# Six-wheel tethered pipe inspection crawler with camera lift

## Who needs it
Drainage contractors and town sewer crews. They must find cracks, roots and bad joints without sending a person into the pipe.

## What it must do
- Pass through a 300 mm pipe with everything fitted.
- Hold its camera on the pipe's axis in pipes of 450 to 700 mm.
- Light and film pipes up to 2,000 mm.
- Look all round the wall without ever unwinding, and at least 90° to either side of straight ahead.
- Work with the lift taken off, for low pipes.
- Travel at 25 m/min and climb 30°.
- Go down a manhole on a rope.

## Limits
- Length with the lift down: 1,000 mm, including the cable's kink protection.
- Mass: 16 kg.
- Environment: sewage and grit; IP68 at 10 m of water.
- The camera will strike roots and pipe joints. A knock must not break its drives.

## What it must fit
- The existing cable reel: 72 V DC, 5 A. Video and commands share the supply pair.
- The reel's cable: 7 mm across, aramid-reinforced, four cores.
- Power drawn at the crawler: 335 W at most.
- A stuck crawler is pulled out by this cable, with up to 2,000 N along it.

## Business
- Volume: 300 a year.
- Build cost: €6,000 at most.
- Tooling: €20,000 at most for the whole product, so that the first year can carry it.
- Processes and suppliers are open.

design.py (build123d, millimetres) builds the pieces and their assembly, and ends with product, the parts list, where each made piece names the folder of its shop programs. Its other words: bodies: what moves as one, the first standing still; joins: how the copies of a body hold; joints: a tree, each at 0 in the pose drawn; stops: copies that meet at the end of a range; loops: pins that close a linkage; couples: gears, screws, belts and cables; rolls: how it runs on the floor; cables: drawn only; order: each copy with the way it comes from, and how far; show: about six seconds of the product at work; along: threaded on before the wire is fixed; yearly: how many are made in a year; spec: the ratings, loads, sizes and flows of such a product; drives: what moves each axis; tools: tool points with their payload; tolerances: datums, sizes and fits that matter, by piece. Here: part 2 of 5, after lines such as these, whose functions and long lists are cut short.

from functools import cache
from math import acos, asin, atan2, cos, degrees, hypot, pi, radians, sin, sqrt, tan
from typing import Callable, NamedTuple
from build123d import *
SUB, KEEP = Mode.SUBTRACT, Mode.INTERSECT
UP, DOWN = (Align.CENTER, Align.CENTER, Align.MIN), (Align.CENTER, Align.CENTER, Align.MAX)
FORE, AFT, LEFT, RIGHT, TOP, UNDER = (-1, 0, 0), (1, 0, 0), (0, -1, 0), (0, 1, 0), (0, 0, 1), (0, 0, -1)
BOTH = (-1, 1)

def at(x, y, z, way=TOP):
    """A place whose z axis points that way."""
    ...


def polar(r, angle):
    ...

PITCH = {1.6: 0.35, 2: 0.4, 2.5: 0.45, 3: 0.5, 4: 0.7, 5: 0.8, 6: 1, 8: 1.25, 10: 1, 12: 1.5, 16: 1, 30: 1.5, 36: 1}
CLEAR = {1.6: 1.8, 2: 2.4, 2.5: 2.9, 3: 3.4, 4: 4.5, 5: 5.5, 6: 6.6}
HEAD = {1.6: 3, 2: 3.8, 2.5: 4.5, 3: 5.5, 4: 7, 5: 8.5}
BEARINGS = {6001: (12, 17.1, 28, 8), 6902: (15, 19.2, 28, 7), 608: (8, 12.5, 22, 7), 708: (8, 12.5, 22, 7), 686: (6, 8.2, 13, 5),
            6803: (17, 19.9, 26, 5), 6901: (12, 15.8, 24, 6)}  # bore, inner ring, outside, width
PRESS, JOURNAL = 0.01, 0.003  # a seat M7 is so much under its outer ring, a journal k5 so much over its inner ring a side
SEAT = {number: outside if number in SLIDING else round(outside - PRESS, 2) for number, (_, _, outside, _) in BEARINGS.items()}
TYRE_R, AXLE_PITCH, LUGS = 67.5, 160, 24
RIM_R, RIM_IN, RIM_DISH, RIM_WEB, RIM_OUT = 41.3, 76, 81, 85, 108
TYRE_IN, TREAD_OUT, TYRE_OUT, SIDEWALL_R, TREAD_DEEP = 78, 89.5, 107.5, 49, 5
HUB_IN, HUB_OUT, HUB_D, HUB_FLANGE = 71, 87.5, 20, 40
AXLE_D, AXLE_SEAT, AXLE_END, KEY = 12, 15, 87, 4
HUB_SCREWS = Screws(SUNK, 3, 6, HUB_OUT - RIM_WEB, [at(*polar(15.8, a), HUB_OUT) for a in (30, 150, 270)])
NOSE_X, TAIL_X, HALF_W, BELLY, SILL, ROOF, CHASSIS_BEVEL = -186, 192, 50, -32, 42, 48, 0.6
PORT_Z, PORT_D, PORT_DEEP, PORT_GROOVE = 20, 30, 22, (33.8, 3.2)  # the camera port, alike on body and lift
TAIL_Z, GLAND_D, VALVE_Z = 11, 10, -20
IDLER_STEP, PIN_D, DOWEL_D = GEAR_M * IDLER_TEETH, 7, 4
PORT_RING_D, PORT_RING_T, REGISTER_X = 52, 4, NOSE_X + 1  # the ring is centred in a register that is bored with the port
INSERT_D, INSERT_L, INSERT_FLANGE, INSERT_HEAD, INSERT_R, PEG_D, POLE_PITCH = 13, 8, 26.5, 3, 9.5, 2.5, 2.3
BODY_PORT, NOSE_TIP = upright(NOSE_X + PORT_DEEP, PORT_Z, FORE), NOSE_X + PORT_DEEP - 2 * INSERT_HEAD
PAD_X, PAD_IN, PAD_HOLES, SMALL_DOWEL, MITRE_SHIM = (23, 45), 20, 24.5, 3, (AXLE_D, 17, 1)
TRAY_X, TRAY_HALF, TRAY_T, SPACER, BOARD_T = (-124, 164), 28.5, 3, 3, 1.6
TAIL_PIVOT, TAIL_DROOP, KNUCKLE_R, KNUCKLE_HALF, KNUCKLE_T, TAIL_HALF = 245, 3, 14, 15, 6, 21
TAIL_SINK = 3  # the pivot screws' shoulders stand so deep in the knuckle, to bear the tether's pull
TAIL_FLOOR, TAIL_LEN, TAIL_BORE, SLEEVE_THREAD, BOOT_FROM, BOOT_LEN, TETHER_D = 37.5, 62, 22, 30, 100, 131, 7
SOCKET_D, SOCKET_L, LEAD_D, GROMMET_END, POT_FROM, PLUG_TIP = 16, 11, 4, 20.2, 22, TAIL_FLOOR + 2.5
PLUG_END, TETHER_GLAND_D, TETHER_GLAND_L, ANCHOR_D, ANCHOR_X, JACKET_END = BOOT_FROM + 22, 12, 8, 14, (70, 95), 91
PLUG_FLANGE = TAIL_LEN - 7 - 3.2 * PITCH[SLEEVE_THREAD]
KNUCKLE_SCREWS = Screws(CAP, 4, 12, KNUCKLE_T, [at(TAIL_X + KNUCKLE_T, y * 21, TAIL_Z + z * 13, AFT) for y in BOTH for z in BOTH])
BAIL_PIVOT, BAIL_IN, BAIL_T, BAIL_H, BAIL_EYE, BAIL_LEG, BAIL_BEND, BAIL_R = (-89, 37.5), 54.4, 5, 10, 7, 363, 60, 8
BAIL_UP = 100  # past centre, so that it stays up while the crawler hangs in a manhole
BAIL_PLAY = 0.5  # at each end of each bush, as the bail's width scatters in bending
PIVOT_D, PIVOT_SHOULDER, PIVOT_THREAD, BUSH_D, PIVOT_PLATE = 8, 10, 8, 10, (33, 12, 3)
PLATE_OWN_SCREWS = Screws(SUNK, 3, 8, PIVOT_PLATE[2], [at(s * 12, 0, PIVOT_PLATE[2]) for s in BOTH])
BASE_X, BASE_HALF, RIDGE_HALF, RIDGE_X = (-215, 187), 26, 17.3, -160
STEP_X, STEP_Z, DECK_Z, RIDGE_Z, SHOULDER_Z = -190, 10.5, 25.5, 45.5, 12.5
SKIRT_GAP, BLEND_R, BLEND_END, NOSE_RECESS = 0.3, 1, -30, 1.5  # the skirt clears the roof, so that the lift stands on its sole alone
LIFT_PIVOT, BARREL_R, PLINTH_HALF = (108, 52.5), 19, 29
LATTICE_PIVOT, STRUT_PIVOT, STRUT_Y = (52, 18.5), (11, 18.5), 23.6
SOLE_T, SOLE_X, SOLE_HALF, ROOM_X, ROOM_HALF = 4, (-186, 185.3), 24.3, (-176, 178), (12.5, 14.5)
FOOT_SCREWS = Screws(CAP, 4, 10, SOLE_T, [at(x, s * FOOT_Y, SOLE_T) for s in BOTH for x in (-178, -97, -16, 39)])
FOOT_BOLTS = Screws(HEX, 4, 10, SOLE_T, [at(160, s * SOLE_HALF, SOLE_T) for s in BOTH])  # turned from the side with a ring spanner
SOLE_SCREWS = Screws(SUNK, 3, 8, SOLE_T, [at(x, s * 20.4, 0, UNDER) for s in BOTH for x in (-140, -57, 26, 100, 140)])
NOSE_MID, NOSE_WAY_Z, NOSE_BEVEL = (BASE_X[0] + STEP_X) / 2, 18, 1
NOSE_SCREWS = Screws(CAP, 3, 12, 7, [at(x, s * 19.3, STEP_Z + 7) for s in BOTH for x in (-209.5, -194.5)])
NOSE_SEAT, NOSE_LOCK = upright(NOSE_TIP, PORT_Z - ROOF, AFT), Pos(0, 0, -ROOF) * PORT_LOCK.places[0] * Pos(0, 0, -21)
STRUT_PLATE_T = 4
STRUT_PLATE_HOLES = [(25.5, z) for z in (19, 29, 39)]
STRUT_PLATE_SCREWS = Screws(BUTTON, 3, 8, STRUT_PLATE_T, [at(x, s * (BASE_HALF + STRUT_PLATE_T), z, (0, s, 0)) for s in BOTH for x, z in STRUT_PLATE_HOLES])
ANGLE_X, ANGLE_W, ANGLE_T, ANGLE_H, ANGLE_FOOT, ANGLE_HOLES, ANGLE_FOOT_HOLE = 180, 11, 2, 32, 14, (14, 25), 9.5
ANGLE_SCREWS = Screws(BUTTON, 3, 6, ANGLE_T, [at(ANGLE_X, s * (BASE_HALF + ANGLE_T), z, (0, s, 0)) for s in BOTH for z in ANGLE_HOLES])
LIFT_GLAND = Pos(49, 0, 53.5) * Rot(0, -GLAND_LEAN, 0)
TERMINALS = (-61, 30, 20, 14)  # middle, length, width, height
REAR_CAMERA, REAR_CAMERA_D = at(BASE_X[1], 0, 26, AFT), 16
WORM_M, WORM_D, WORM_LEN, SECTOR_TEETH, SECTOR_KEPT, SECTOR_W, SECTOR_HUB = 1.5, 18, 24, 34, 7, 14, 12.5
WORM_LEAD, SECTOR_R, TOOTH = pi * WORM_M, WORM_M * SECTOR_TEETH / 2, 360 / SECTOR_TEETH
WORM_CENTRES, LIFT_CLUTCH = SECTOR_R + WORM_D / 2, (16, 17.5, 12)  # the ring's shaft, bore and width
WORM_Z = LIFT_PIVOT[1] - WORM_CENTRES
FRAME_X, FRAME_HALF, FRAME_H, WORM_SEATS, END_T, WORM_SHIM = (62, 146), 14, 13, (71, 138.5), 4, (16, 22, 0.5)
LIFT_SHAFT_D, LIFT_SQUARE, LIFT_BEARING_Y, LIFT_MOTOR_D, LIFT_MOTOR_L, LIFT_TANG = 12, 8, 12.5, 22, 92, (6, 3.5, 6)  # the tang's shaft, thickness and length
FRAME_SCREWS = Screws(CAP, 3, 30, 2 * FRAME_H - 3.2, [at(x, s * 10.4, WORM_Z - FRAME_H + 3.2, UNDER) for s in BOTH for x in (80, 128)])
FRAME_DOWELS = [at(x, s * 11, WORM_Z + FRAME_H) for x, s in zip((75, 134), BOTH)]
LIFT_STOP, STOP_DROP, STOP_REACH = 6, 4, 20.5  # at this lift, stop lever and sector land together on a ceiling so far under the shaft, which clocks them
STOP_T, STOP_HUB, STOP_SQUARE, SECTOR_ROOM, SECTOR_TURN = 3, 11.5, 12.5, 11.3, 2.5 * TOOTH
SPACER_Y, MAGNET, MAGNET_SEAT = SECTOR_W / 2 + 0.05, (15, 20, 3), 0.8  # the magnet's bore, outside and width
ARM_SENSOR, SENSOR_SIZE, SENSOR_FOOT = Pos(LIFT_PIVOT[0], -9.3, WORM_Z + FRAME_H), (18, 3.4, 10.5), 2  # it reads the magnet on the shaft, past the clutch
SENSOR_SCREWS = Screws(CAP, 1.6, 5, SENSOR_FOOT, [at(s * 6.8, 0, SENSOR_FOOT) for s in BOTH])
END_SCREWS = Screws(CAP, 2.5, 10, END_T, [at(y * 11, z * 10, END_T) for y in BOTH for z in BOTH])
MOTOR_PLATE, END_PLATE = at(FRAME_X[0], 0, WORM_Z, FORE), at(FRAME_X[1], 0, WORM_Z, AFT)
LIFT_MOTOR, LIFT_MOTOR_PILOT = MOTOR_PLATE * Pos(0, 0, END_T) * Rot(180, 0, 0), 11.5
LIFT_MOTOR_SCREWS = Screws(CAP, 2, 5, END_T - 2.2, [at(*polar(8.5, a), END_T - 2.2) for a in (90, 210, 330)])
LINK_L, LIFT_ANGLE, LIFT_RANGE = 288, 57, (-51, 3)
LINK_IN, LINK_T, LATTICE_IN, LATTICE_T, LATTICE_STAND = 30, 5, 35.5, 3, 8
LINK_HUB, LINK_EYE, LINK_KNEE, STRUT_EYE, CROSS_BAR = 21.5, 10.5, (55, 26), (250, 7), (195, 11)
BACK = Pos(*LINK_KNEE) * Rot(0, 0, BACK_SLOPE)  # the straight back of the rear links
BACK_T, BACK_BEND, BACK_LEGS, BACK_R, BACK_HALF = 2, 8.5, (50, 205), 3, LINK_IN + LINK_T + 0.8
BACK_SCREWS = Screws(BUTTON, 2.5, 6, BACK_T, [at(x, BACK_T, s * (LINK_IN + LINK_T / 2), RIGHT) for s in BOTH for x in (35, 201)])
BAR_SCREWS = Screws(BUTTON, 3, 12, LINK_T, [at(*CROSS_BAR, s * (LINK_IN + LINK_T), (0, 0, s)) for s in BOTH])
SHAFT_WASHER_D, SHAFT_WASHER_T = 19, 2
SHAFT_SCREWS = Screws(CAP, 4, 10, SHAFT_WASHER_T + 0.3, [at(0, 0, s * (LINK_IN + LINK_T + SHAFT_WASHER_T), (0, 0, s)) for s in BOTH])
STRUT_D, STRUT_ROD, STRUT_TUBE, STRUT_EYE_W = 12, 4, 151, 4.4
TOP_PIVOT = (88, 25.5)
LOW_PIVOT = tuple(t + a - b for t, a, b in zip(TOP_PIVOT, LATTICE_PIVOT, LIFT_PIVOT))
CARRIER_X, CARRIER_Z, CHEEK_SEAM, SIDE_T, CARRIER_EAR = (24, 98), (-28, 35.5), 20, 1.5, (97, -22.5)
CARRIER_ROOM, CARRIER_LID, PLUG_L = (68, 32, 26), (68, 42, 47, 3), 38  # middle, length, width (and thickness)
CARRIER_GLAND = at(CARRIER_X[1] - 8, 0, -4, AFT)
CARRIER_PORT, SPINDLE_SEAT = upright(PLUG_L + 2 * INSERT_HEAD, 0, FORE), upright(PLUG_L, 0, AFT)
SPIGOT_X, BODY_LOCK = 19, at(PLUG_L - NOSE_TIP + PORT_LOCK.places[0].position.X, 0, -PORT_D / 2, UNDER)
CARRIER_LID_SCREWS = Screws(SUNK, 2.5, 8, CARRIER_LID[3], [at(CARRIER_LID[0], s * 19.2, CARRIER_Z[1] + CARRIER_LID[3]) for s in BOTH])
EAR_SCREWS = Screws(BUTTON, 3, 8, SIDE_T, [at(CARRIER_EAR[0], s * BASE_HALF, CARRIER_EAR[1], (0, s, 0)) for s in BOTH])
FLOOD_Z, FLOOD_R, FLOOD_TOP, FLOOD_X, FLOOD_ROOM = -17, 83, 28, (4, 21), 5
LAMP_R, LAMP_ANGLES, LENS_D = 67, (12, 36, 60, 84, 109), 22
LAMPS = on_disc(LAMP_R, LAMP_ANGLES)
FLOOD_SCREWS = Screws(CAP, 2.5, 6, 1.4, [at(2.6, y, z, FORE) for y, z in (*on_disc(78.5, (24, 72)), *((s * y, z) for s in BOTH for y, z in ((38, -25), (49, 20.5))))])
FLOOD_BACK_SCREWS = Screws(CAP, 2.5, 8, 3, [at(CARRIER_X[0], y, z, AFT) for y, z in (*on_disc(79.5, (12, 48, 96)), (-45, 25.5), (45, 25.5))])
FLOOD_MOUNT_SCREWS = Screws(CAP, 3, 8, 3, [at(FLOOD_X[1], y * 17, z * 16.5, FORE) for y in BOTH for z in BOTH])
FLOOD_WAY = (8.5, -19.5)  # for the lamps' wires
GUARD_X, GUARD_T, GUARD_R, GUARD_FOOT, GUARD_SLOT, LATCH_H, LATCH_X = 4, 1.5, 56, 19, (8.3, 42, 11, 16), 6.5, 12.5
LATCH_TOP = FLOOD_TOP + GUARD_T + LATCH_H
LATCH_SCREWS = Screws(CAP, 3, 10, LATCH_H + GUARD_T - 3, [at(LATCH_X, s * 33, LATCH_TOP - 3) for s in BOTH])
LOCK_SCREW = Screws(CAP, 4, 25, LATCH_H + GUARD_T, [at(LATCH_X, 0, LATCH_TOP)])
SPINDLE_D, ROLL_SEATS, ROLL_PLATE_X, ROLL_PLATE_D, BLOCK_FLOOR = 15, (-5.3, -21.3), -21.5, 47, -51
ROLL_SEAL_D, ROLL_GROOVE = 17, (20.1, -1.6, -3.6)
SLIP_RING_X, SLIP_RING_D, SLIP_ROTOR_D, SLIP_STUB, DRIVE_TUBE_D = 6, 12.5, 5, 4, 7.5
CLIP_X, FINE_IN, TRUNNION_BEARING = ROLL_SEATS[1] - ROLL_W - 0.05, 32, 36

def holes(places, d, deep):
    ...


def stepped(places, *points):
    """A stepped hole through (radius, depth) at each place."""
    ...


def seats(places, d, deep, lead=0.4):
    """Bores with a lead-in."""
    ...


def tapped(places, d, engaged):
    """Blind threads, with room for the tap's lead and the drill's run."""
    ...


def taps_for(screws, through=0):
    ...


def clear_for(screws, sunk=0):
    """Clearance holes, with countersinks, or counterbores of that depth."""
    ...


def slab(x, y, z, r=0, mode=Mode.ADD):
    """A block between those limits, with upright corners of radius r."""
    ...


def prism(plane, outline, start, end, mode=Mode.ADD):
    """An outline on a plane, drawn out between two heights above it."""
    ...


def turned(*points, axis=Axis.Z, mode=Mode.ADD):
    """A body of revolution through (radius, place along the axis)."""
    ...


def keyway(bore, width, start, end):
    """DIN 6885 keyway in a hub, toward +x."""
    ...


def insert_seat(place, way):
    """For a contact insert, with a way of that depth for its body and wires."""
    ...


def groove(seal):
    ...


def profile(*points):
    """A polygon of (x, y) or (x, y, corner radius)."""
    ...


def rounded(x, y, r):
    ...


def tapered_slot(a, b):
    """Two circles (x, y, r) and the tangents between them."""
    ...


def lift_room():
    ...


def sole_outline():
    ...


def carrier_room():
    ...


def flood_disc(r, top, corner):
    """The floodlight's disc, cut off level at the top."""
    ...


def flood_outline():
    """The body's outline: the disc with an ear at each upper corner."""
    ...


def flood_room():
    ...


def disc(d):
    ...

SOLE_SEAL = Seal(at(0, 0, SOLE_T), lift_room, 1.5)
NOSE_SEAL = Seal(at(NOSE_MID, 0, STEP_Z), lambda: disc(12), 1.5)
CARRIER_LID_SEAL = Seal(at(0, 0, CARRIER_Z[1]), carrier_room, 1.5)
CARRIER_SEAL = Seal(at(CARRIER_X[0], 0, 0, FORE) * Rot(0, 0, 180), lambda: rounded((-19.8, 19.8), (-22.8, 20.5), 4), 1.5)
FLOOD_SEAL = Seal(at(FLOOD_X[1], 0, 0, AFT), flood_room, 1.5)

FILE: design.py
def make_idler_pin():
    with BuildPart() as part:
        r, seat = PIN_D / 2 + 0.02, BEARINGS[608][0] / 2 + JOURNAL
        turned((0, -16), (r - 0.4, -16), (r, -15), (r, -6.8), (seat - 0.2, -6.8), (seat, -6.4), (seat, 0), (6, 0), (6, 1.7), (5.7, 2), (0, 2))
    return part.part


def make_grit_shield():
    with BuildPart() as part:
        turned((7.7, 0), (11.7, 0), (12.04, 0.5), (12.04, 2.5), (7.7, 2.5))
    return part.part


def make_rim():
    with BuildPart() as part:
        turned((HUB_D / 2, RIM_DISH), (34.5, RIM_DISH), (38.5, RIM_IN), (RIM_R, RIM_IN), (RIM_R, RIM_OUT - 0.5), (RIM_R - 0.5, RIM_OUT), (39, RIM_OUT), (34, RIM_WEB + 2), (32, RIM_WEB),
               (HUB_D / 2 + 0.6, RIM_WEB), (HUB_D / 2, RIM_WEB - 0.6))
        taps_for(HUB_SCREWS, through=RIM_WEB - RIM_DISH)
    return part.part


def make_tyre():
    """About its outer face, where the mould shuts on the rim's lip."""
    root, inner, tread = TYRE_R - TREAD_DEEP, TYRE_IN - TYRE_OUT, TREAD_OUT - TYRE_OUT
    with BuildPart() as part:
        turned((RIM_R, inner), (TYRE_R, inner), (TYRE_R, tread), (60, -8.5), (SIDEWALL_R, 0), (RIM_R, 0))
        with BuildSketch(Plane.XY.offset(inner)):
            with PolarLocations(0, LUGS):
                add(profile((45, -1.1), (TYRE_R + 1, -3), (TYRE_R + 1, 3), (45, 1.1)))
        extrude(amount=-inner, mode=SUB)
        turned((RIM_R, inner), (root, inner), (root, tread - 2), (56, -10.5), (SIDEWALL_R - 2, 0), (RIM_R, 0))
    return part.part


def make_hub():
    r = HUB_D / 2 - 0.02
    with BuildPart() as part:
        turned((AXLE_D / 2 + 0.4, HUB_IN), (r - 0.5, HUB_IN), (r, HUB_IN + 0.5), (r, RIM_WEB), (HUB_FLANGE / 2, RIM_WEB), (HUB_FLANGE / 2, HUB_OUT - 0.4),
               (HUB_FLANGE / 2 - 0.4, HUB_OUT), (AXLE_D / 2, HUB_OUT), (AXLE_D / 2, HUB_IN + 0.4))
        keyway(AXLE_D, KEY, HUB_IN, HUB_OUT)
        clear_for(HUB_SCREWS)
        holes([at(*polar(12.5, a), HUB_OUT) for a in range(0, 360, 60)], 2.6, HUB_OUT - RIM_WEB)
    return part.part


def wheel_screw(height):
    turned((0, -8), (2, -8), (2.5, -7.5), (2.5, -1.6), (1.9, -1.6), (1.9, 0), (8.2, 0), (8.2, height - 0.6), (7.6, height), (0, height))


def make_long_wheel_screw():
    """Its head takes the screw of a wheel extender."""
    high = RIM_OUT + 0.5 - HUB_OUT
    with BuildPart() as part:
        wheel_screw(high)
        tapped([at(0, 0, high)], 6, 9)
        for s in BOTH:
            slab((-9, 9), sorted((s * 7.5, s * 9)), (high - 8, high), mode=SUB)
    return part.part


def make_short_wheel_screw():
    with BuildPart() as part:
        wheel_screw(6)
        holes([at(0, 0, 6)], 7, 3.5)
        for s in BOTH:
            slab((-9, 9), sorted((s * 7.5, s * 9)), (2, 6), mode=SUB)
    return part.part


# ======== Tail and bail

def make_tail_knuckle():
    x0, r = TAIL_X + KNUCKLE_T, KNUCKLE_R
    stop = lambda z: (TAIL_PIVOT + (r + 0.1) / cos(radians(TAIL_DROOP)) + z * tan(radians(TAIL_DROOP)), TAIL_Z + z)
    with BuildPart() as part:
        prism(Plane.YZ, rounded((-27, 27), (TAIL_Z - 19, TAIL_Z + 19), 5), TAIL_X, x0)
        prism(Plane.XZ, profile((x0, TAIL_Z - r), stop(-r), stop(-3), (TAIL_PIVOT, TAIL_Z), (TAIL_PIVOT, TAIL_Z + r), (x0, TAIL_Z + r)), -KNUCKLE_HALF, KNUCKLE_HALF)
        prism(Plane.XZ, Pos(TAIL_PIVOT, TAIL_Z) * disc(2 * r - 0.1), -KNUCKLE_HALF, KNUCKLE_HALF)
        slab((TAIL_PIVOT - 14, TAIL_PIVOT + 25), (-4.5, 4.5), (TAIL_Z - 5, TAIL_Z + r), 4.2, SUB)
        holes([at(TAIL_X, 0, TAIL_Z, FORE)], 7, TAIL_PIVOT - TAIL_X)
        pivots = [at(TAIL_PIVOT, s * KNUCKLE_HALF, TAIL_Z, (0, s, 0)) for s in BOTH]
        holes(pivots, 5, KNUCKLE_HALF)
        holes(pivots, 6, TAIL_SINK)
        clear_for(KNUCKLE_SCREWS)
    return part.part


def make_tail_link():
    face, inner, high = KNUCKLE_R + 0.1, KNUCKLE_HALF + 0.2, 17.5
    with BuildPart() as part:
        prism(Plane.XZ, profile((-12, -12, 11.5), (4, -12, 10), (face, -high), (21, -high), (21, high), (face, high), (4, 12, 10), (-12, 12, 11.5)), -TAIL_HALF + 0.2, TAIL_HALF - 0.2)
        turned((0, 21), (17, 21), (17, TAIL_LEN - 0.5), (16.5, TAIL_LEN), (0, TAIL_LEN), axis=Axis.X)
        slab((-13, face), (-inner, inner), (-high, high), mode=SUB)
        holes([at(0, TAIL_HALF, 0, RIGHT)], 6.1, 2 * TAIL_HALF)
        mouth = [at(TAIL_LEN, 0, 0, AFT)]
        tapped(mouth, SLEEVE_THREAD, 7)
        seats([at(PLUG_FLANGE, 0, 0, AFT)], TAIL_BORE, PLUG_FLANGE - TAIL_FLOOR, 0.6)
        tapped([at(TAIL_FLOOR, 0, 0, AFT)], SOCKET_D, 8)
        holes(mouth, SOCKET_D - PITCH[SOCKET_D], TAIL_LEN - POT_FROM)  # the lead's jacket and solder joints are potted here
        holes(mouth, 6, TAIL_LEN - face)
        holes([at(face, 0, 0, FORE)], 9, GROMMET_END - face)
    return part.part


def make_tether_plug():
    """The anchor cone bears on the floor of its chamber, and a gland in its end seals on the tether's jacket."""
    tip, r, bore = PLUG_TIP, TAIL_BORE / 2 - 0.04, TETHER_D / 2 + 0.1
    with BuildPart() as part:
        turned((bore, tip), (r - 0.5, tip), (r, tip + 0.8), (r, tip + 3), (r - 1.1, tip + 3), (r - 1.1, tip + 5), (r, tip + 5), (r, PLUG_FLANGE), (13.8, PLUG_FLANGE),
               (13.8, TAIL_LEN - 7), (10, TAIL_LEN - 7), (10, BOOT_FROM + 14), (10.6, BOOT_FROM + 14), (10.6, BOOT_FROM + 16), (9, PLUG_END), (bore, PLUG_END), axis=Axis.X)
        seats([at(tip, 0, 0, FORE)], SOCKET_D, SOCKET_L + 6)
        holes([at(tip, 0, 0, FORE)], ANCHOR_D, ANCHOR_X[1] - tip)
        tapped([at(PLUG_END, 0, 0, AFT)], TETHER_GLAND_D, TETHER_GLAND_L)
    return part.part


ANCHOR_TAPER = ((ANCHOR_D / 2 - 0.9, ANCHOR_X[0]), (TETHER_D / 2 + 0.1, JACKET_END))


def make_anchor_cone():
    """The tether's aramid fibres are spread in it and cast in epoxy. A pull wedges the casting tighter, and leaves the cores slack."""
    (front, rear), r = ANCHOR_X, ANCHOR_D / 2 - 0.05
    with BuildPart() as part:
        turned(*ANCHOR_TAPER, (ANCHOR_TAPER[1][0], rear), (r - 0.4, rear), (r, rear - 0.4), (r, front), axis=Axis.X)
    return part.part


def make_plug_sleeve():
    start, r = TAIL_LEN - 7, SLEEVE_THREAD / 2
    with BuildPart() as part:
        turned((10.7, start), (r - 1, start), (r, start + 1), (r, TAIL_LEN - 1), (r - 1.2, TAIL_LEN - 1), (r - 1.2, TAIL_LEN + 2), (16, TAIL_LEN + 2), (16.5, TAIL_LEN + 2.5),
               (16.5, BOOT_FROM - 10), (13, BOOT_FROM - 6.5), (13, BOOT_FROM - 0.5), (10.7, BOOT_FROM - 0.5), axis=Axis.X)
        for s in BOTH:  # for a spanner of 30
            slab((BOOT_FROM - 26, BOOT_FROM), sorted((s * 15, s * 17)), (-10, 10), mode=SUB)
    return part.part


def make_boot():
    with BuildPart() as part:
        turned((9.4, 0), (15.5, 0), (17.5, 2), (17.3, 12), (6.5, BOOT_LEN - 2), (5, BOOT_LEN), (TETHER_D / 2, BOOT_LEN), (8.7, 42), (9.4, 22))
    return part.part


def bail_blank():
    """An end of the bail, flat: the eye with the heel that stops it past centre."""
    low, heel = -BAIL_EYE, lambda z: (z * cos(radians(180 - BAIL_UP)) - BAIL_EYE) / sin(radians(BAIL_UP))
    return profile((heel(low), low, BAIL_EYE - 0.1), (40, low), (40, low + BAIL_H), (12, low + BAIL_H, 6), (2.5, 9, 3), (2.5, 15, 2), (heel(15), 15, 2))


def make_bail():
    mid = BAIL_IN + BAIL_T / 2
    point = BAIL_LEG + mid / tan(radians(BAIL_BEND))
    with BuildPart() as part:
        with BuildSketch(Plane.XY.offset(-BAIL_EYE)):
            with BuildLine():
                FilletPolyline((40, -mid), (BAIL_LEG, -mid), (point, 0), (BAIL_LEG, mid), (40, mid), radius=BAIL_R + BAIL_T / 2)
            trace(line_width=BAIL_T)
        extrude(amount=BAIL_H, dir=TOP)
        for s in BOTH:
            prism(Plane.XZ, bail_blank(), *sorted((s * BAIL_IN, s * (BAIL_IN + BAIL_T))))
        holes([at(0, 70, 0, RIGHT)], BUSH_D, 140)
    return part.part


def make_pivot_bolt():
    r = PIVOT_D / 2 - 0.03
    with BuildPart() as part:
        turned((0, -PIVOT_THREAD), (2.4, -PIVOT_THREAD), (3, 0.6 - PIVOT_THREAD), (3, -2), (2.3, -2), (2.3, 0), (r, 0), (r, PIVOT_SHOULDER), (9, PIVOT_SHOULDER),
               (9, PIVOT_SHOULDER + 7.5), (7.8, PIVOT_SHOULDER + 8.5), (0, PIVOT_SHOULDER + 8.5))
        with BuildSketch(Plane.XY.offset(PIVOT_SHOULDER + 2.5)):
            Circle(10)
            RegularPolygon(8, 6, major_radius=False, mode=SUB)
        extrude(amount=6, mode=SUB)
    return part.part


def bush(bore, outside, flange_d, flange, length, play=0.1):
    r = outside / 2 + 0.02
    turned((bore / 2, play), (flange_d / 2, play), (flange_d / 2, flange), (r, flange), (r, length - 0.4), (r - 0.3, length), (bore / 2, length))


def make_pivot_plate():
    """It bears the pivot bolt's shoulder close to the bail."""
    length, width, t = PIVOT_PLATE
    with BuildPart() as part:
        slab((-length / 2, length / 2), (-width / 2, width / 2), (0, t), 2)
        holes([at(0, 0, t)], PIVOT_D + 0.1, t)
        clear_for(PLATE_OWN_SCREWS)
    return part.part


def make_bail_bush():
    with BuildPart() as part:
        start = HALF_W + PIVOT_PLATE[2]
        bush(PIVOT_D + 0.1, BUSH_D, 13.6, BAIL_IN - start, HALF_W + PIVOT_SHOULDER - BAIL_PLAY - start, BAIL_PLAY)
    return part.part


def make_pivot_bush():
    with BuildPart() as part:
        bush(PIVOT_D + 0.1, BUSH_D, 13.6, LINK_IN - BASE_HALF, PIVOT_SHOULDER - 0.1)
    return part.part


# ======== Lift base

def ridge_front():
    return profile((BLEND_END, RIDGE_HALF), (RIDGE_X, RIDGE_HALF, 2), (RIDGE_X, -RIDGE_HALF, 2), (BLEND_END, -RIDGE_HALF))


def make_lift_base():
    x0, x1 = BASE_X
    px, pz = LIFT_PIVOT
    under = [(x0, STEP_Z), (STEP_X, STEP_Z), (STEP_X, SKIRT_GAP), (x1, SKIRT_GAP), (x1, RIDGE_Z)]
    lean = lambda along: tuple((LIFT_GLAND * Pos(along, 0, 0)).position)[::2]
    with BuildPart() as ridge:
        slab((RIDGE_X - 2, BLEND_END), (-RIDGE_HALF - 2, RIDGE_HALF + 2), (DECK_Z - 1, DECK_Z))
        prism(Plane.XY, ridge_front(), DECK_Z, RIDGE_Z)
        rim = lambda z: [e for e in ridge.edges().filter_by_position(Axis.Z, z - 0.01, z + 0.01) if RIDGE_X - 1 < e.center().X < BLEND_END - 1 and abs(e.center().Y) < RIDGE_HALF + 1]
        fillet(rim(DECK_Z), BLEND_R)
        chamfer(rim(RIDGE_Z), 0.8)
    with BuildPart() as part:
        prism(Plane.XZ, profile(*under, (BLEND_END, RIDGE_Z), (BLEND_END, DECK_Z), (x0, DECK_Z)), -RIDGE_HALF, RIDGE_HALF)
        prism(Plane.XZ, profile(*under, (px - PLINTH_HALF, RIDGE_Z), (68, DECK_Z, 4), (46, DECK_Z, 4), (46, RIDGE_Z), (19, RIDGE_Z), (19, SHOULDER_Z, 2.2),
                                (8, SHOULDER_Z, 10), (-28, DECK_Z, 10), (x0, DECK_Z)), -BASE_HALF, BASE_HALF)
        add(ridge.part)
        for s in BOTH:  # the edges of ridge, nose and rear are broken
            bevel = lambda y, z, by: profile((s * (y - by), z), (s * y, z - by), (s * y, z))
            prism(Plane.YZ, bevel(RIDGE_HALF, RIDGE_Z, 0.8), BLEND_END, 12, SUB)
            prism(Plane.YZ, bevel(BASE_HALF, RIDGE_Z, 0.8), px + PLINTH_HALF + 4, x1, SUB)
            prism(Plane.YZ, bevel(BASE_HALF, DECK_Z, 0.8), x0, -24, SUB)
            prism(Plane.XY, profile((x0, s * (BASE_HALF - NOSE_BEVEL)), (x0 + NOSE_BEVEL, s * BASE_HALF), (x0, s * BASE_HALF)), 0, DECK_Z, SUB)
        prism(Plane.XZ, profile((x1, RIDGE_Z - 0.8), (x1 - 0.8, RIDGE_Z), (x1, RIDGE_Z)), -BASE_HALF, BASE_HALF, SUB)
        prism(Plane.XZ, profile((-4, 12), (20, 12), (20, 26), (17, 23.5, 2.2), (6, 23.5, 4)), -21, 21)  # the struts' bosses
        with BuildSketch() as barrel:
            add(profile((px - PLINTH_HALF, RIDGE_Z - 1), (px + PLINTH_HALF, RIDGE_Z - 1), (px + PLINTH_HALF, pz, 2), (px - PLINTH_HALF, pz, 2)))
            with Locations(LIFT_PIVOT):
                Circle(BARREL_R)
            fillet([v for v in barrel.vertices() if abs(v.Y - pz) < 0.01 and abs(v.X - px) < BARREL_R + 1], 3.2)
        prism(Plane.XZ, barrel.sketch, -BASE_HALF, BASE_HALF)
        prism(Plane.XZ, profile(lean(-15), (*lean(9.5), 1), (66, RIDGE_Z, 6), (72, RIDGE_Z), (72, RIDGE_Z - 1), (40, RIDGE_Z - 1)), -9.5, 9.5)  # the gland's boss
        slab((-38, 30), (-14.5, 14.5), (RIDGE_Z, RIDGE_Z + 0.8), 2)
        for s in BOTH:
            prism(Plane.XZ, tapered_slot((70, 11.5, 2.1), (143, 11.5, 2.1)), *sorted((s * (BASE_HALF - 1), s * BASE_HALF)), SUB)
        for foot in (p.position for p in FOOT_SCREWS.places):
            prism(Plane.XY, tapered_slot((foot.X, foot.Y, 4.2), (foot.X, 1.3 * foot.Y, 4.2)), 0, RIDGE_Z, SUB)
        for foot in (p.position for p in FOOT_BOLTS.places):
            prism(Plane.XY, tapered_slot((foot.X, foot.Y, 6), (foot.X, 1.4 * foot.Y, 6)), 0, 20, SUB)
        slab((SOLE_X[0] - 0.2, SOLE_X[1] + 0.2), (-SOLE_HALF - 0.2, SOLE_HALF + 0.2), (0, SOLE_T), 3.2, SUB)
        prism(Plane.XY, lift_room(), 0, DECK_Z - 3, SUB)
        prism(Plane.XY, lift_room() & rounded((0, x1), (-20, 20), 1), 0, WORM_Z + FRAME_H, SUB)
        slab((RIDGE_X + 5, 72), (-ROOM_HALF[0], ROOM_HALF[0]), (0, RIDGE_Z - 3), 11, SUB)
        slab((146, ROOM_X[1]), (-ROOM_HALF[1], ROOM_HALF[1]), (0, RIDGE_Z - 3), 8.5, SUB)
        for ahead, behind, wide, top in ((48, 0, 7.6, WORM_Z + FRAME_H + 4), (31.5, 31.5, 7.6, RIDGE_Z - 2.3), (26, 26, 7.6, pz - STOP_DROP), (26, 14.5, SECTOR_ROOM, pz - STOP_DROP),
                                         (14.5, 14.5, SECTOR_ROOM, pz + 8.5), (11, 11, SECTOR_ROOM, pz + SECTOR_HUB + 0.6)):  # for the sensor's lead, the sector and the stop lever
            slab((px - ahead, px + behind), (-wide, wide), (0, top), 6.4, SUB)
        sides = lambda x, z, y=BASE_HALF: [at(x, s * y, z, (0, s, 0)) for s in BOTH]
        seats(sides(px, pz), SEAT[6901], BASE_HALF - LIFT_BEARING_Y)
        holes(sides(px, pz), 21, BASE_HALF)
        holes([p * Rot(180, 0, 0) for p in FRAME_DOWELS], SMALL_DOWEL + 0.02, 3.6)
        with BuildSketch() as notch:  # at each end of the barrel's front
            add(profile((px - PLINTH_HALF - 1, pz - 2), (px - 10, pz - 2), (px - 10, pz + 11), (px - PLINTH_HALF - 1, pz + 11)))
            with Locations(LIFT_PIVOT):
                Circle(BARREL_R - 2.5, mode=SUB)
            fillet([v for v in notch.vertices() if v.X > px - BARREL_R], 1.6)
        for s in BOTH:
            prism(Plane.XZ, notch.sketch, *sorted((s * (BASE_HALF - 6), s * BASE_HALF)), SUB)
        tapped(sides(*LATTICE_PIVOT), 5, 7)
        tapped(sides(*STRUT_PIVOT, 21), 4, 4.5)
        for screws in (SOLE_SCREWS, STRUT_PLATE_SCREWS, ANGLE_SCREWS, FRAME_SCREWS):
            taps_for(screws)
        clear_for(NOSE_SCREWS, sunk=9)
        holes([at(NOSE_MID, 0, STEP_Z, UNDER)], 12, 12)
        holes([at(x0, 0, NOSE_WAY_Z, FORE)], 8 - PITCH[8], ROOM_X[0] - x0 + 2)
        holes([at(x0, 0, NOSE_WAY_Z, FORE)], 8, NOSE_MID - x0)
        holes([LIFT_GLAND], GLAND_D, 9)
        holes([LIFT_GLAND], GLAND_D - PITCH[GLAND_D], 19)
        holes([REAR_CAMERA], REAR_CAMERA_D, x1 - ROOM_X[1] + 1)
    return part.part

def make_sole():
    with BuildPart() as part:
        prism(Plane.XY, sole_outline(), 0, SOLE_T)
        groove(SOLE_SEAL)
        slab((TERMINALS[0] + 21, 172), (-9, 9), (SOLE_T - 1.5, SOLE_T), 6.5, SUB)  # the rear camera's lead passes under the worm frame
        for screws in (SOLE_SCREWS, FOOT_SCREWS, FOOT_BOLTS):
            clear_for(screws)
    return part.part


def shield(half, top):
    z = PORT_Z - ROOF
    with BuildSketch() as sketch:
        with Locations((0, z)):
            Circle(half)
        add(profile((-half, z), (half, z), (half, top), (-half, top)))
        if top < STEP_Z:
            fillet(sketch.vertices().group_by(Axis.Y)[-1], 3.2)
    return sketch.sketch


def nose_recess():
    return shield(BASE_HALF - 5.5, STEP_Z - 8)


def make_nose_block():
    z, floor = PORT_Z - ROOF, BASE_X[0] + NOSE_RECESS
    r, neck = PORT_D / 2 - 0.05, PORT_D / 2 - 0.3  # only the port's O-ring bears on the spigot: the foot screws place the lift
    with BuildPart() as part:
        prism(Plane.YZ, shield(BASE_HALF, STEP_Z), BASE_X[0], STEP_X - 0.1)
        chamfer([e for e in part.edges().group_by(Axis.X)[0] if e.center().Z < STEP_Z], NOSE_BEVEL)
        prism(Plane.YZ, nose_recess(), BASE_X[0], floor, SUB)
        fillet(part.edges().filter_by_position(Axis.X, floor - 0.01, floor + 0.01), BLEND_R)
        with BuildPart(mode=Mode.PRIVATE) as spigot:
            turned((0, STEP_X - 0.1), (r, STEP_X - 0.1), (r, REGISTER_X - 0.25), (neck, REGISTER_X), (neck, NOSE_TIP - 1), (neck - 1, NOSE_TIP), (0, NOSE_TIP), axis=Axis.X)
        add(Pos(0, 0, z) * spigot.part)
        insert_seat(NOSE_SEAT, NOSE_TIP - NOSE_MID + 6.5)
        holes([NOSE_LOCK], 5, 5)
        holes([at(NOSE_MID, 0, STEP_Z)], 12, STEP_Z - z)
        groove(NOSE_SEAL)
        taps_for(NOSE_SCREWS)
    return part.part


def strut_plate_outline():
    x, z = STRUT_PIVOT
    return profile((x - 5, z - 5, 4.8), (31, z - 5, 2), (31, 44, 2), (20, 44, 2), (20, z + 5, 3), (x - 5, z + 5, 4.8))


def make_strut_plate():
    with BuildPart() as part:
        prism(Plane.XY, strut_plate_outline(), 0, STRUT_PLATE_T)
        holes([at(*STRUT_PIVOT, STRUT_PLATE_T)], 5.1, STRUT_PLATE_T)
        holes([at(x, z, STRUT_PLATE_T) for x, z in STRUT_PLATE_HOLES], CLEAR[3], STRUT_PLATE_T)
    return part.part


def angle_section(foot, high, t, r):
    """A right-angle bend of sheet, its outer corner at the origin."""
    return profile((0, 0, r + t), (foot, 0), (foot, t), (t, t, r), (t, high), (0, high))


def make_lift_angle():
    with BuildPart() as part:
        prism(Plane.YZ, angle_section(ANGLE_FOOT, ANGLE_H, ANGLE_T, ANGLE_T), -ANGLE_W / 2, ANGLE_W / 2)
        fillet(part.edges().filter_by(Axis.Y).group_by(Axis.Z)[-1], 2)
        holes([at(0, ANGLE_T, z, RIGHT) for z in ANGLE_HOLES], CLEAR[3], ANGLE_T)
        holes([at(0, ANGLE_FOOT_HOLE, ANGLE_T)], CLEAR[4], ANGLE_T)
    return part.part


def make_worm_frame():
    with BuildPart() as part:
        slab(FRAME_X, (-FRAME_HALF, FRAME_HALF), (WORM_Z - FRAME_H, WORM_Z + FRAME_H))
        slab((LIFT_PIVOT[0] - 20, LIFT_PIVOT[0] + 20), (-7.6, 7.6), (WORM_Z, WORM_Z + FRAME_H), 4.2, SUB)
        seats([END_PLATE], SEAT[708], FRAME_X[1] - WORM_SEATS[0])
        holes([MOTOR_PLATE], 18, WORM_SEATS[0] - FRAME_X[0])
        holes(FRAME_DOWELS, SMALL_DOWEL, 5)
        clear_for(FRAME_SCREWS, sunk=3.2)
        taps_for(END_SCREWS.on(MOTOR_PLATE, END_PLATE))
        taps_for(SENSOR_SCREWS.on(ARM_SENSOR))
    return part.part


def make_frame_plate():
    """One carries the motor, the other holds the worm's rear bearing."""
    with BuildPart() as part:
        slab((-FRAME_HALF, FRAME_HALF), (-FRAME_H, FRAME_H), (0, END_T), 2)
        holes([at(0, 0, END_T)], LIFT_MOTOR_PILOT, END_T)
        clear_for(END_SCREWS)
        clear_for(LIFT_MOTOR_SCREWS.on(MOTOR_PLATE.inverse() * LIFT_MOTOR), sunk=3)
    return part.part


WORM = at(LIFT_PIVOT[0], 0, WORM_Z, AFT)
WORM_NOSE, WORM_NOSE_R = FRAME_X[0] + 0.8 - LIFT_PIVOT[0], 3.89


def worm_blank():
    """The motor's tang drives the slot in its nose, and takes no thrust."""
    (front, rear), wide = (x - LIFT_PIVOT[0] for x in WORM_SEATS), BEARINGS[708][3]
    tip, half, r = WORM_D / 2 + WORM_M, WORM_LEN / 2, BEARINGS[708][0] / 2 + JOURNAL
    with BuildPart() as part:
        turned((0, WORM_NOSE), (3.6, WORM_NOSE), (WORM_NOSE_R, WORM_NOSE + 0.3), (WORM_NOSE_R, front - 1), (r, front - 0.6), (r, front + wide), (5.5, front + wide), (5.5, -half),
               (tip, -half), (tip, half), (5.5, half), (5.5, rear), (r, rear), (r, rear + wide - 0.6), (3.6, rear + wide - 0.2), (0, rear + wide - 0.2))
        slab((-r, r), (-LIFT_TANG[1] / 2 - 0.05, LIFT_TANG[1] / 2 + 0.05), (WORM_NOSE, WORM_NOSE + LIFT_TANG[2]), mode=SUB)
    return part.part


def make_worm():
    root, out = WORM_D / 2 - 1.25 * WORM_M, WORM_D / 2 + 1.2 * WORM_M
    wide = lambda r: WORM_LEAD / 4 + 0.04 + (r - WORM_D / 2) * tan(radians(20))
    gap = profile((root, -wide(root)), (out, -wide(out)), (out, wide(out)), (root, wide(root)))
    turn = Solid.sweep((Plane.XZ * gap).face(), Wire([Edge.make_helix(WORM_LEAD, WORM_LEAD, WORM_D / 2)]), is_frenet=True)
    with BuildPart() as part:
        add(worm_blank())
        for k in range(-4, 3):
            add(Pos(0, 0, (k + 0.25) * WORM_LEAD) * turn, mode=SUB)
    return part.part


def make_worm_collar():
    """It keeps the tang from spreading the worm's slot."""
    with BuildPart() as part:
        ring(2 * WORM_NOSE_R + 0.02, 12, WORM_SEATS[0] - LIFT_PIVOT[0] - WORM_NOSE - 1)
    return part.part


def sector_flank(z, r, side):
    """How far round the worm's thread reaches, in radians, as it rolls through a gap: at that radius, and that far from the sector's middle plane."""
    top, reached = sqrt((WORM_D / 2 + 1.25 * WORM_M) ** 2 - z * z), []
    for v in (WORM_CENTRES - r + (top - WORM_CENTRES + r) * k / 40 for k in range(41)):
        thread = WORM_LEAD / 4 + 0.08 - (hypot(v, z) - WORM_D / 2) * tan(radians(20)) + side * WORM_LEAD * atan2(z, v) / (2 * pi)
        along = sqrt(max(r * r - (WORM_CENTRES - v) ** 2, 0))
        reached += [asin(x / r) - (x - thread) / SECTOR_R for x in (-along, along)]
    return side * max(reached)


def sector_gap():
    """A gap on +x, as a hob like the worm leaves it when it is fed in: hollow round the worm, so that the flanks touch along lines."""
    sections = []
    for z in (SECTOR_W * 0.51 * k / 3 for k in range(-3, 4)):
        root = WORM_CENTRES - sqrt((WORM_D / 2 + 1.25 * WORM_M) ** 2 - z * z)
        radii = [root + (SECTOR_R + WORM_M + 0.4 - root) * share for share in (0, 0.15, 0.4, 0.7, 1)]
        left, right = ([Vector(*polar(r, degrees(sector_flank(z, r, side))), z) for r in radii] for side in BOTH)
        sections.append(Wire([Edge.make_spline(left), Edge.make_line(left[-1], right[-1]), Edge.make_spline(right[::-1]), Edge.make_line(right[0], left[0])]))
    return Solid.make_loft(sections)


SECTOR_GAPS = [(k - SECTOR_KEPT / 2) * TOOTH for k in range(SECTOR_KEPT + 1)]


def sector_blank():
    """A shoulder to each side lands flat on the base's ceiling before the last tooth leaves the worm."""
    half, tip = SECTOR_GAPS[-1] - 0.5, SECTOR_R + WORM_M
    shoulder = [tuple((Rot(0, 0, 90 - SECTOR_TURN - LIFT_STOP) * Pos(x, -STOP_DROP)).position)[:2] for x in (STOP_REACH, STOP_DROP)]
    side = [polar(tip, half), polar(tip - 5.5, half), *shoulder]
    with BuildPart() as part:
        with BuildSketch(Plane.XY.offset(-SECTOR_W / 2)) as fan:
            with BuildLine():
                Polyline(*side, *((x, -y) for x, y in side[::-1]))
                ThreePointArc(polar(tip, -half), (tip, 0), polar(tip, half))
            make_face()
            Circle(SECTOR_HUB)
            fillet([v for v in fan.vertices() if 0 < v.X < SECTOR_HUB or abs(v.X - side[1][0]) < 0.01], 2.1)
        extrude(amount=SECTOR_W, dir=TOP)
        seats([at(0, 0, SECTOR_W / 2)], LIFT_CLUTCH[1], SECTOR_W, 0.5)
    return part.part


def make_sector():
    # The hobbing machine cuts no throat, so the gaps are milled to size one by one, where a gear cutter would feed a worm hob in
    gap = sector_gap()
    with BuildPart() as part:
        add(sector_blank())
        for angle in SECTOR_GAPS:
            add(Rot(0, 0, angle) * gap, mode=SUB)
    return part.part


def make_lift_shaft():
    r, end, lead = LIFT_SHAFT_D / 2 + JOURNAL, LINK_IN + LINK_T - 0.3, 0.6
    floor, land, wide = LIFT_CLUTCH[0] / 2, LIFT_CLUTCH[1] / 2 - 0.03, LIFT_CLUTCH[2] / 2 + 0.05
    half = [(floor, wide), (land, wide), (land, SECTOR_W / 2), (r, SECTOR_W / 2), (r, LINK_IN - lead), (r - lead, LINK_IN), (r - lead, end), (0, end)]
    with BuildPart() as part:
        turned(*((x, -z) for x, z in half[::-1]), *half)
        with BuildSketch(Plane.XY.offset(SECTOR_W / 2)):
            Circle(land)
            Rectangle(STOP_SQUARE - 0.04, STOP_SQUARE - 0.04, mode=KEEP)
        extrude(amount=STOP_T)
        for s in BOTH:
            with BuildSketch(Plane.XY.offset(s * LINK_IN)):
                Circle(r + 1)
                Rectangle(LIFT_SQUARE - 0.04, LIFT_SQUARE - 0.04, mode=SUB)
            extrude(amount=s * LINK_T, mode=SUB)
        taps_for(SHAFT_SCREWS)
    return part.part


def ring(bore, outside, length):
    turned((bore / 2, 0), (outside / 2, 0), (outside / 2, length), (bore / 2, length))


def make_stop_lever():
    """It sits on a square of the shaft, so it stops the arm itself before the gas struts run out."""
    with BuildPart() as part:
        with BuildSketch() as outline:
            add(profile((0, -STOP_HUB), (STOP_REACH - 4, -STOP_HUB, 3), (STOP_REACH, -STOP_DROP, 0.5), (0, -STOP_DROP)))
            Circle(STOP_HUB)
            fillet(outline.vertices().sort_by_distance((STOP_HUB, -STOP_DROP, 0))[0], 1.6)
        prism(Plane.XY, Rot(0, 0, -LIFT_ANGLE - LIFT_STOP) * outline.sketch, 0, STOP_T)
        Box(STOP_SQUARE, STOP_SQUARE, STOP_T, align=UP, mode=SUB)
    return part.part


def make_stop_spacer():
    """It leaves room for the scatter of the stop lever's sheet."""
    with BuildPart() as part:
        ring(LIFT_SHAFT_D + 0.1, 15.5, LIFT_BEARING_Y - SPACER_Y - STOP_T - 0.15)
    return part.part


def make_sector_spacer():
    """It carries the arm sensor's magnet."""
    bore, seat, flange, length = LIFT_SHAFT_D / 2 + 0.05, MAGNET[0] / 2 - 0.05, MAGNET[1] / 2, LIFT_BEARING_Y - SPACER_Y - 0.05
    with BuildPart() as part:
        turned((bore, 0), (flange, 0), (flange, MAGNET_SEAT), (seat, MAGNET_SEAT), (seat, length), (bore, length))
    return part.part


def make_thrust_washer():
    with BuildPart() as part:
        ring(LIFT_SHAFT_D + 0.2, 30, LINK_IN - BASE_HALF - 0.15)
    return part.part


def make_shaft_washer():
    with BuildPart() as part:
        r = SHAFT_WASHER_D / 2
        turned((CLEAR[4] / 2, 0), (r, 0), (r, SHAFT_WASHER_T - 0.5), (r - 0.5, SHAFT_WASHER_T), (CLEAR[4] / 2, SHAFT_WASHER_T))
    return part.part


# ======== Links

def make_rear_link():
    knee = lambda along, turn=0: tuple((BACK * Rot(0, 0, turn) * Pos(along, 0)).position)[:2]
    heel, eye = knee(-56, BACK_BEND), (LINK_L, LINK_EYE)
    with BuildPart() as part:
        with BuildSketch(Plane.XY.offset(-LINK_T / 2)):
            with BuildLine():
                Polyline(heel, LINK_KNEE, eye)
                ThreePointArc(eye, (LINK_L + LINK_EYE, 0), (LINK_L, -LINK_EYE))
                Spline((LINK_L, -LINK_EYE), (250, -7), (207, -2), (150, 3), (100, 6.5), (66, 3.5), (38, -8), (18, -20), (0, -LINK_HUB - 1), tangents=((-1, 0), (-1, 0.1)))
                ThreePointArc((0, -LINK_HUB - 1), (-LINK_HUB, 0), heel)
            make_face()
            for window in (((36, 9.5, 9.5), (72, 15.5, 5.5)), ((106, 14.2, 4.3), (181, 9.2, 4.3)), ((207, 7, 4.3), (238, 4.5, 4.3))):
                add(tapered_slot(*window), mode=SUB)
            Rectangle(LIFT_SQUARE, LIFT_SQUARE, mode=SUB)
        extrude(amount=LINK_T, dir=TOP)
        chamfer([e for face in part.faces().filter_by(Plane.XY) for wire in face.inner_wires() if wire.length > 5 * LIFT_SQUARE for e in wire.edges()], 0.5)
        holes([at(LINK_L, 0, LINK_T / 2)], BUSH_D, LINK_T)
        holes([at(*STRUT_EYE, LINK_T / 2)], 4, LINK_T)
        holes([at(*CROSS_BAR, LINK_T / 2)], CLEAR[3], LINK_T)
        taps_for(BACK_SCREWS._replace(places=BACK_SCREWS.places[2:]).on(Pos(0, 0, -LINK_IN - LINK_T / 2) * BACK))
    return part.part


def make_back_plate():
    low, normal = Vector(polar(-BACK_LEGS[0], BACK_BEND)), Vector(polar(BACK_T, 90 + BACK_BEND))
    knee = (-BACK_T * tan(radians(BACK_BEND / 2)), BACK_T, BACK_R + BACK_T)
    with BuildPart() as part:
        prism(Plane.XY, profile((low.X, low.Y), (0, 0, BACK_R), (BACK_LEGS[1], 0), (BACK_LEGS[1], BACK_T), knee, tuple(low + normal)[:2]), -BACK_HALF, BACK_HALF)
        clear_for(BACK_SCREWS)
    return part.part


def spacer_bar(d, length, screws):
    turned((0, -length / 2), (d / 2, -length / 2), (d / 2, length / 2), (0, length / 2))
    tapped([at(0, 0, s * length / 2, (0, 0, s)) for s in BOTH], screws.d, screws.length - screws.grip)


def make_cross_bar():
    with BuildPart() as part:
        spacer_bar(8, 2 * LINK_IN, BAR_SCREWS)
    return part.part


def make_cable_bar():
    with BuildPart() as part:
        spacer_bar(7, 2 * (BASE_HALF - SIDE_T), EAR_SCREWS)
    return part.part


def lattice_outline():
    eye = 7
    with BuildSketch() as sketch:
        with BuildLine():
            Spline(polar(eye, 120), (29, 20.5), (63, 29.5), (108, 32.5), (156, 31), (215, 26), (262, 19.5), Vector(LINK_L, 0) + polar(eye, 55),
                   tangents=(polar(1, 30), polar(1, -35)))
            ThreePointArc(Vector(LINK_L, 0) + polar(eye, 55), (LINK_L + eye, 0), Vector(LINK_L, 0) + polar(eye, -115))
            Spline(Vector(LINK_L, 0) + polar(eye, -115), (257, 3.5), (207, 10.5), (148, 15), (111, 15), (77, 12), (36, 2.5), polar(eye, -75),
                   tangents=(polar(1, 155), polar(1, 195)))
            ThreePointArc(polar(eye, -75), (-eye, 0), polar(eye, 120))
        make_face()
        for window in (((24, 8.8, 5.4), (54, 17.5, 6.2)), ((74, 21.2, 6), (106, 23.6, 5.7)), ((125, 23.8, 5.4), (155, 22.8, 5)),
                       ((172, 21.6, 4.9), (205, 18.7, 4.8)), ((222, 17, 4.8), (254, 12.5, 4.8))):
            add(tapered_slot(*window), mode=SUB)
    return sketch.sketch


def make_lattice_link():
    with BuildPart() as part:
        prism(Plane.XY, lattice_outline(), -LATTICE_T / 2, LATTICE_T / 2)
        holes([at(x, 0, LATTICE_T / 2) for x in (0, LINK_L)], 8, LATTICE_T)
    return part.part


def make_lattice_bush():
    with BuildPart() as part:
        bush(6.1, 8, 11, LATTICE_IN - BASE_HALF - LATTICE_STAND, 4.9)
    return part.part


def make_lattice_spacer():
    """The shoulder screw clamps it, so that its foot takes the link's bending off the thread."""
    with BuildPart() as part:
        ring(5.1, 11, LATTICE_STAND)
    return part.part


def make_strut_spacer():
    with BuildPart() as part:
        ring(5.1, 9, LINK_IN - STRUT_Y - STRUT_EYE_W / 2 - 0.1)
    return part.part


# ======== Carrier and floodlight

def make_carrier():
    (x0, x1), (z0, z1), inner = CARRIER_X, CARRIER_Z, BASE_HALF - SIDE_T
    with BuildPart() as part:
        prism(Plane.XZ, profile((x0, z0), (x1 - 6, z0), (x1 - 6, z0 + 11, 4.2), (x1, z0 + 14), (x1, z1, 9), (47, z1), (39, FLOOD_TOP, 4), (x0, FLOOD_TOP)), -BASE_HALF, BASE_HALF)
        for s in BOTH:
            slab((x0, x1), sorted((s * inner, s * BASE_HALF)), (z0, CHEEK_SEAM), mode=SUB)
            with Locations(at(TOP_PIVOT[0], s * inner, TOP_PIVOT[1], (0, s, 0))):
                Cylinder(7, SIDE_T, align=UP)
        prism(Plane.XY, carrier_room(), z0 + 4, z1, SUB)
        wall, port = CARRIER_ROOM[0] - CARRIER_ROOM[1] / 2 - x0, CARRIER_PORT.position.X
        prism(Plane.YZ, disc(PORT_GROOVE[0] - 0.04), SPIGOT_X, x0)  # it centres the floodlight on the port
        seats([at(SPIGOT_X, 0, 0, FORE)], PORT_D, port - SPIGOT_X)
        insert_seat(CARRIER_PORT, INSERT_L + 2)
        holes([at(x0, *FLOOD_WAY, FORE)], 5, wall + 5)
        stepped([CARRIER_GLAND], (10, -9), (10, 0), (GLAND_D / 2, 0), (GLAND_D / 2, 8))
        tapped([at(TOP_PIVOT[0], s * BASE_HALF, TOP_PIVOT[1], (0, s, 0)) for s in BOTH], 6, PIVOT_THREAD)
        tapped([at(LOW_PIVOT[0], s * inner, LOW_PIVOT[1], (0, s, 0)) for s in BOTH], 5, 7 - SIDE_T)
        for seal in (CARRIER_LID_SEAL, CARRIER_SEAL):
            groove(seal)
        for screws in (CARRIER_LID_SCREWS, FLOOD_MOUNT_SCREWS):
            taps_for(screws)
    return part.part


def make_carrier_side():
    (x0, x1), z0, (ex, ez) = CARRIER_X, CARRIER_Z[0], CARRIER_EAR
    with BuildPart() as part:
        with BuildSketch():
            add(profile((x0, z0), (ex + 5.5, z0, 5.4), (ex + 5.5, ez + 5.5, 4), (x1, ez + 6.5), (x1, CHEEK_SEAM - 0.1), (x0, CHEEK_SEAM - 0.1)))
            with Locations(TOP_PIVOT):
                Circle(8, mode=SUB)
        extrude(amount=SIDE_T, dir=TOP)
        holes([at(*LOW_PIVOT, SIDE_T)], 5.1, SIDE_T)
        holes([at(*CARRIER_EAR, SIDE_T)], CLEAR[3], SIDE_T)
    return part.part


def make_carrier_lid():
    x, length, width, t = CARRIER_LID
    with BuildPart() as part:
        slab((x - length / 2, x + length / 2), (-width / 2, width / 2), (CARRIER_Z[1], CARRIER_Z[1] + t), 12)
        chamfer(part.edges().group_by(Axis.Z)[-1], 0.8)
        clear_for(CARRIER_LID_SCREWS)
    return part.part


def make_floodlight_body():
    x0, x1 = FLOOD_X
    with BuildPart() as part:
        prism(Plane.YZ, flood_outline(), x0, x1)
        with BuildSketch() as room:
            add(flood_room())
            Circle(19.5, mode=SUB)
            add(profile((-8, 0), (8, 0), (8, 25), (-8, 25)), mode=SUB)
        prism(Plane.YZ, room.sketch, x1 - FLOOD_ROOM, x1, SUB)
        prism(Plane.YZ, rounded((-31, 31), (-62, -23), 16), x0 + 3, x1, SUB)
        for s in BOTH:
            prism(Plane.YZ, rounded(sorted((s * 23, s * 50)), (-20, 15), 8), x0 + 3, x1, SUB)
        lamps = [at(x0, y, z, FORE) for y, z in LAMPS]
        for d, deep in ((LENS_D + 0.2, 3.2), (18.5, 11), (11, x1 - x0)):
            holes(lamps, d, deep)
        seats([at(x0, 0, 0, FORE)], PORT_D + 0.1, x1 - x0)
        seats([at(x1, 0, 0, AFT)], PORT_GROOVE[0], x1 - SPIGOT_X + PORT_GROOVE[1], 0.3)
        groove(FLOOD_SEAL)
        for screws in (FLOOD_SCREWS, FLOOD_BACK_SCREWS, LATCH_SCREWS):
            taps_for(screws)
        taps_for(LOCK_SCREW, through=FLOOD_TOP)
    return part.part


def make_floodlight_bezel():
    with BuildPart() as part:
        prism(Plane.YZ, flood_disc(FLOOD_R, FLOOD_TOP, 20), 0, FLOOD_X[0])
        chamfer(part.edges().group_by(Axis.X)[0], 1)
        for y, z in LAMPS:
            mouth = 13.25 if z > 0 else 12.5
            with Locations(at(0, y, z, FORE)):
                Cylinder(10.25, FLOOD_X[0], align=DOWN, mode=SUB)
                Cone(10.25, mouth, mouth - 10.25, align=DOWN, mode=SUB)
        holes([at(0, 0, 0, FORE)], PORT_D + 0.5, FLOOD_X[0])
        clear_for(FLOOD_SCREWS, sunk=3)
        seats([at(0, p.position.Y, p.position.Z, FORE) for p in FLOOD_SCREWS.places], HEAD[FLOOD_SCREWS.d] + 0.4, 1, 0.8)
    return part.part


def make_floodlight_back():
    with BuildPart() as part:
        prism(Plane.YZ, flood_outline(), FLOOD_X[1], CARRIER_X[0])
        holes([at(FLOOD_X[1], 0, 0, FORE)], PORT_GROOVE[0] + 0.6, 3)
        holes([at(FLOOD_X[1], *FLOOD_WAY, FORE)], 5, 3)
        clear_for(FLOOD_BACK_SCREWS)
        clear_for(FLOOD_MOUNT_SCREWS)
    return part.part


def flood_board_outline():
    with BuildSketch() as sketch:
        add(flood_disc(72.5, 16, 8))
        add(rounded((-23, 23), (-24.5, 30), 3), mode=SUB)
    return sketch.sketch


def make_floodlight_board():
    with BuildPart() as part:
        prism(Plane.XY, flood_board_outline(), 0, BOARD_T)
    return part.part


def guard_slots():
    y, z, wide, high = GUARD_SLOT
    return [rounded((s * y - wide / 2, s * y + wide / 2), (z - high / 2, z + high / 2), 2) for s in BOTH]


GUARD_HALF = sqrt(GUARD_R ** 2 - (FLOOD_TOP + 2 * GUARD_T) ** 2)


def make_guard():
    with BuildPart() as part:
        prism(Plane.XZ, Pos(GUARD_X, FLOOD_TOP) * angle_section(GUARD_FOOT, GUARD_R - FLOOD_TOP + 1, GUARD_T, GUARD_T), -GUARD_HALF, GUARD_HALF)
        with BuildSketch(Plane.YZ):
            add(profile((-60, FLOOD_TOP + 2 * GUARD_T), (60, FLOOD_TOP + 2 * GUARD_T), (60, 60), (-60, 60)))
            Circle(GUARD_R, mode=SUB)
            add(guard_slots())
        extrude(amount=10, dir=AFT, mode=SUB)
        clear_for(LATCH_SCREWS)
        clear_for(LOCK_SCREW)
    return part.part


def make_latch_bar():
    with BuildPart() as part:
        slab((GUARD_X + 2 * GUARD_T + 0.2, GUARD_X + GUARD_FOOT), (-44, 44), (FLOOD_TOP + GUARD_T, LATCH_TOP), 3)
        chamfer(part.edges().group_by(Axis.Z)[-1], 1)
        clear_for(LATCH_SCREWS, sunk=3)
        clear_for(LOCK_SCREW)
    return part.part


# ======== Head

def make_spindle():
    """Behind a long lead and a short land its plug is waisted, so that it can't wedge when it is started askew."""
    r, plug, waist, clip, land = SPINDLE_D / 2 + JOURNAL, PORT_D / 2 - 0.03, PORT_D / 2 - 0.7, CLIP_X, ROLL_SEAL_D / 2
    with BuildPart() as part:
        turned((4, clip - 2.3), (r - 0.4, clip - 2.3), (r, clip - 1.9), (r, clip - 1.1), (7.15, clip - 1.1), (7.15, clip), (r, clip),
               (r, ROLL_SEATS[0]), (land - 0.3, ROLL_SEATS[0]), (land, ROLL_SEATS[0] + 0.6), (land, 0), (plug, 0), (plug, 26.3), (waist, 27), (waist, 33), (plug, 33.7),
               (plug, PLUG_L - 2.5), (plug - 1.5, PLUG_L), (4, PLUG_L), axis=Axis.X)
        insert_seat(SPINDLE_SEAT, INSERT_L + 3)
        holes([SPINDLE_SEAT], SLIP_RING_D + 0.1, PLUG_L - SLIP_RING_X)
        holes([at(LATCH_X, 0, PORT_D / 2), BODY_LOCK], 4.1, 5)
    return part.part
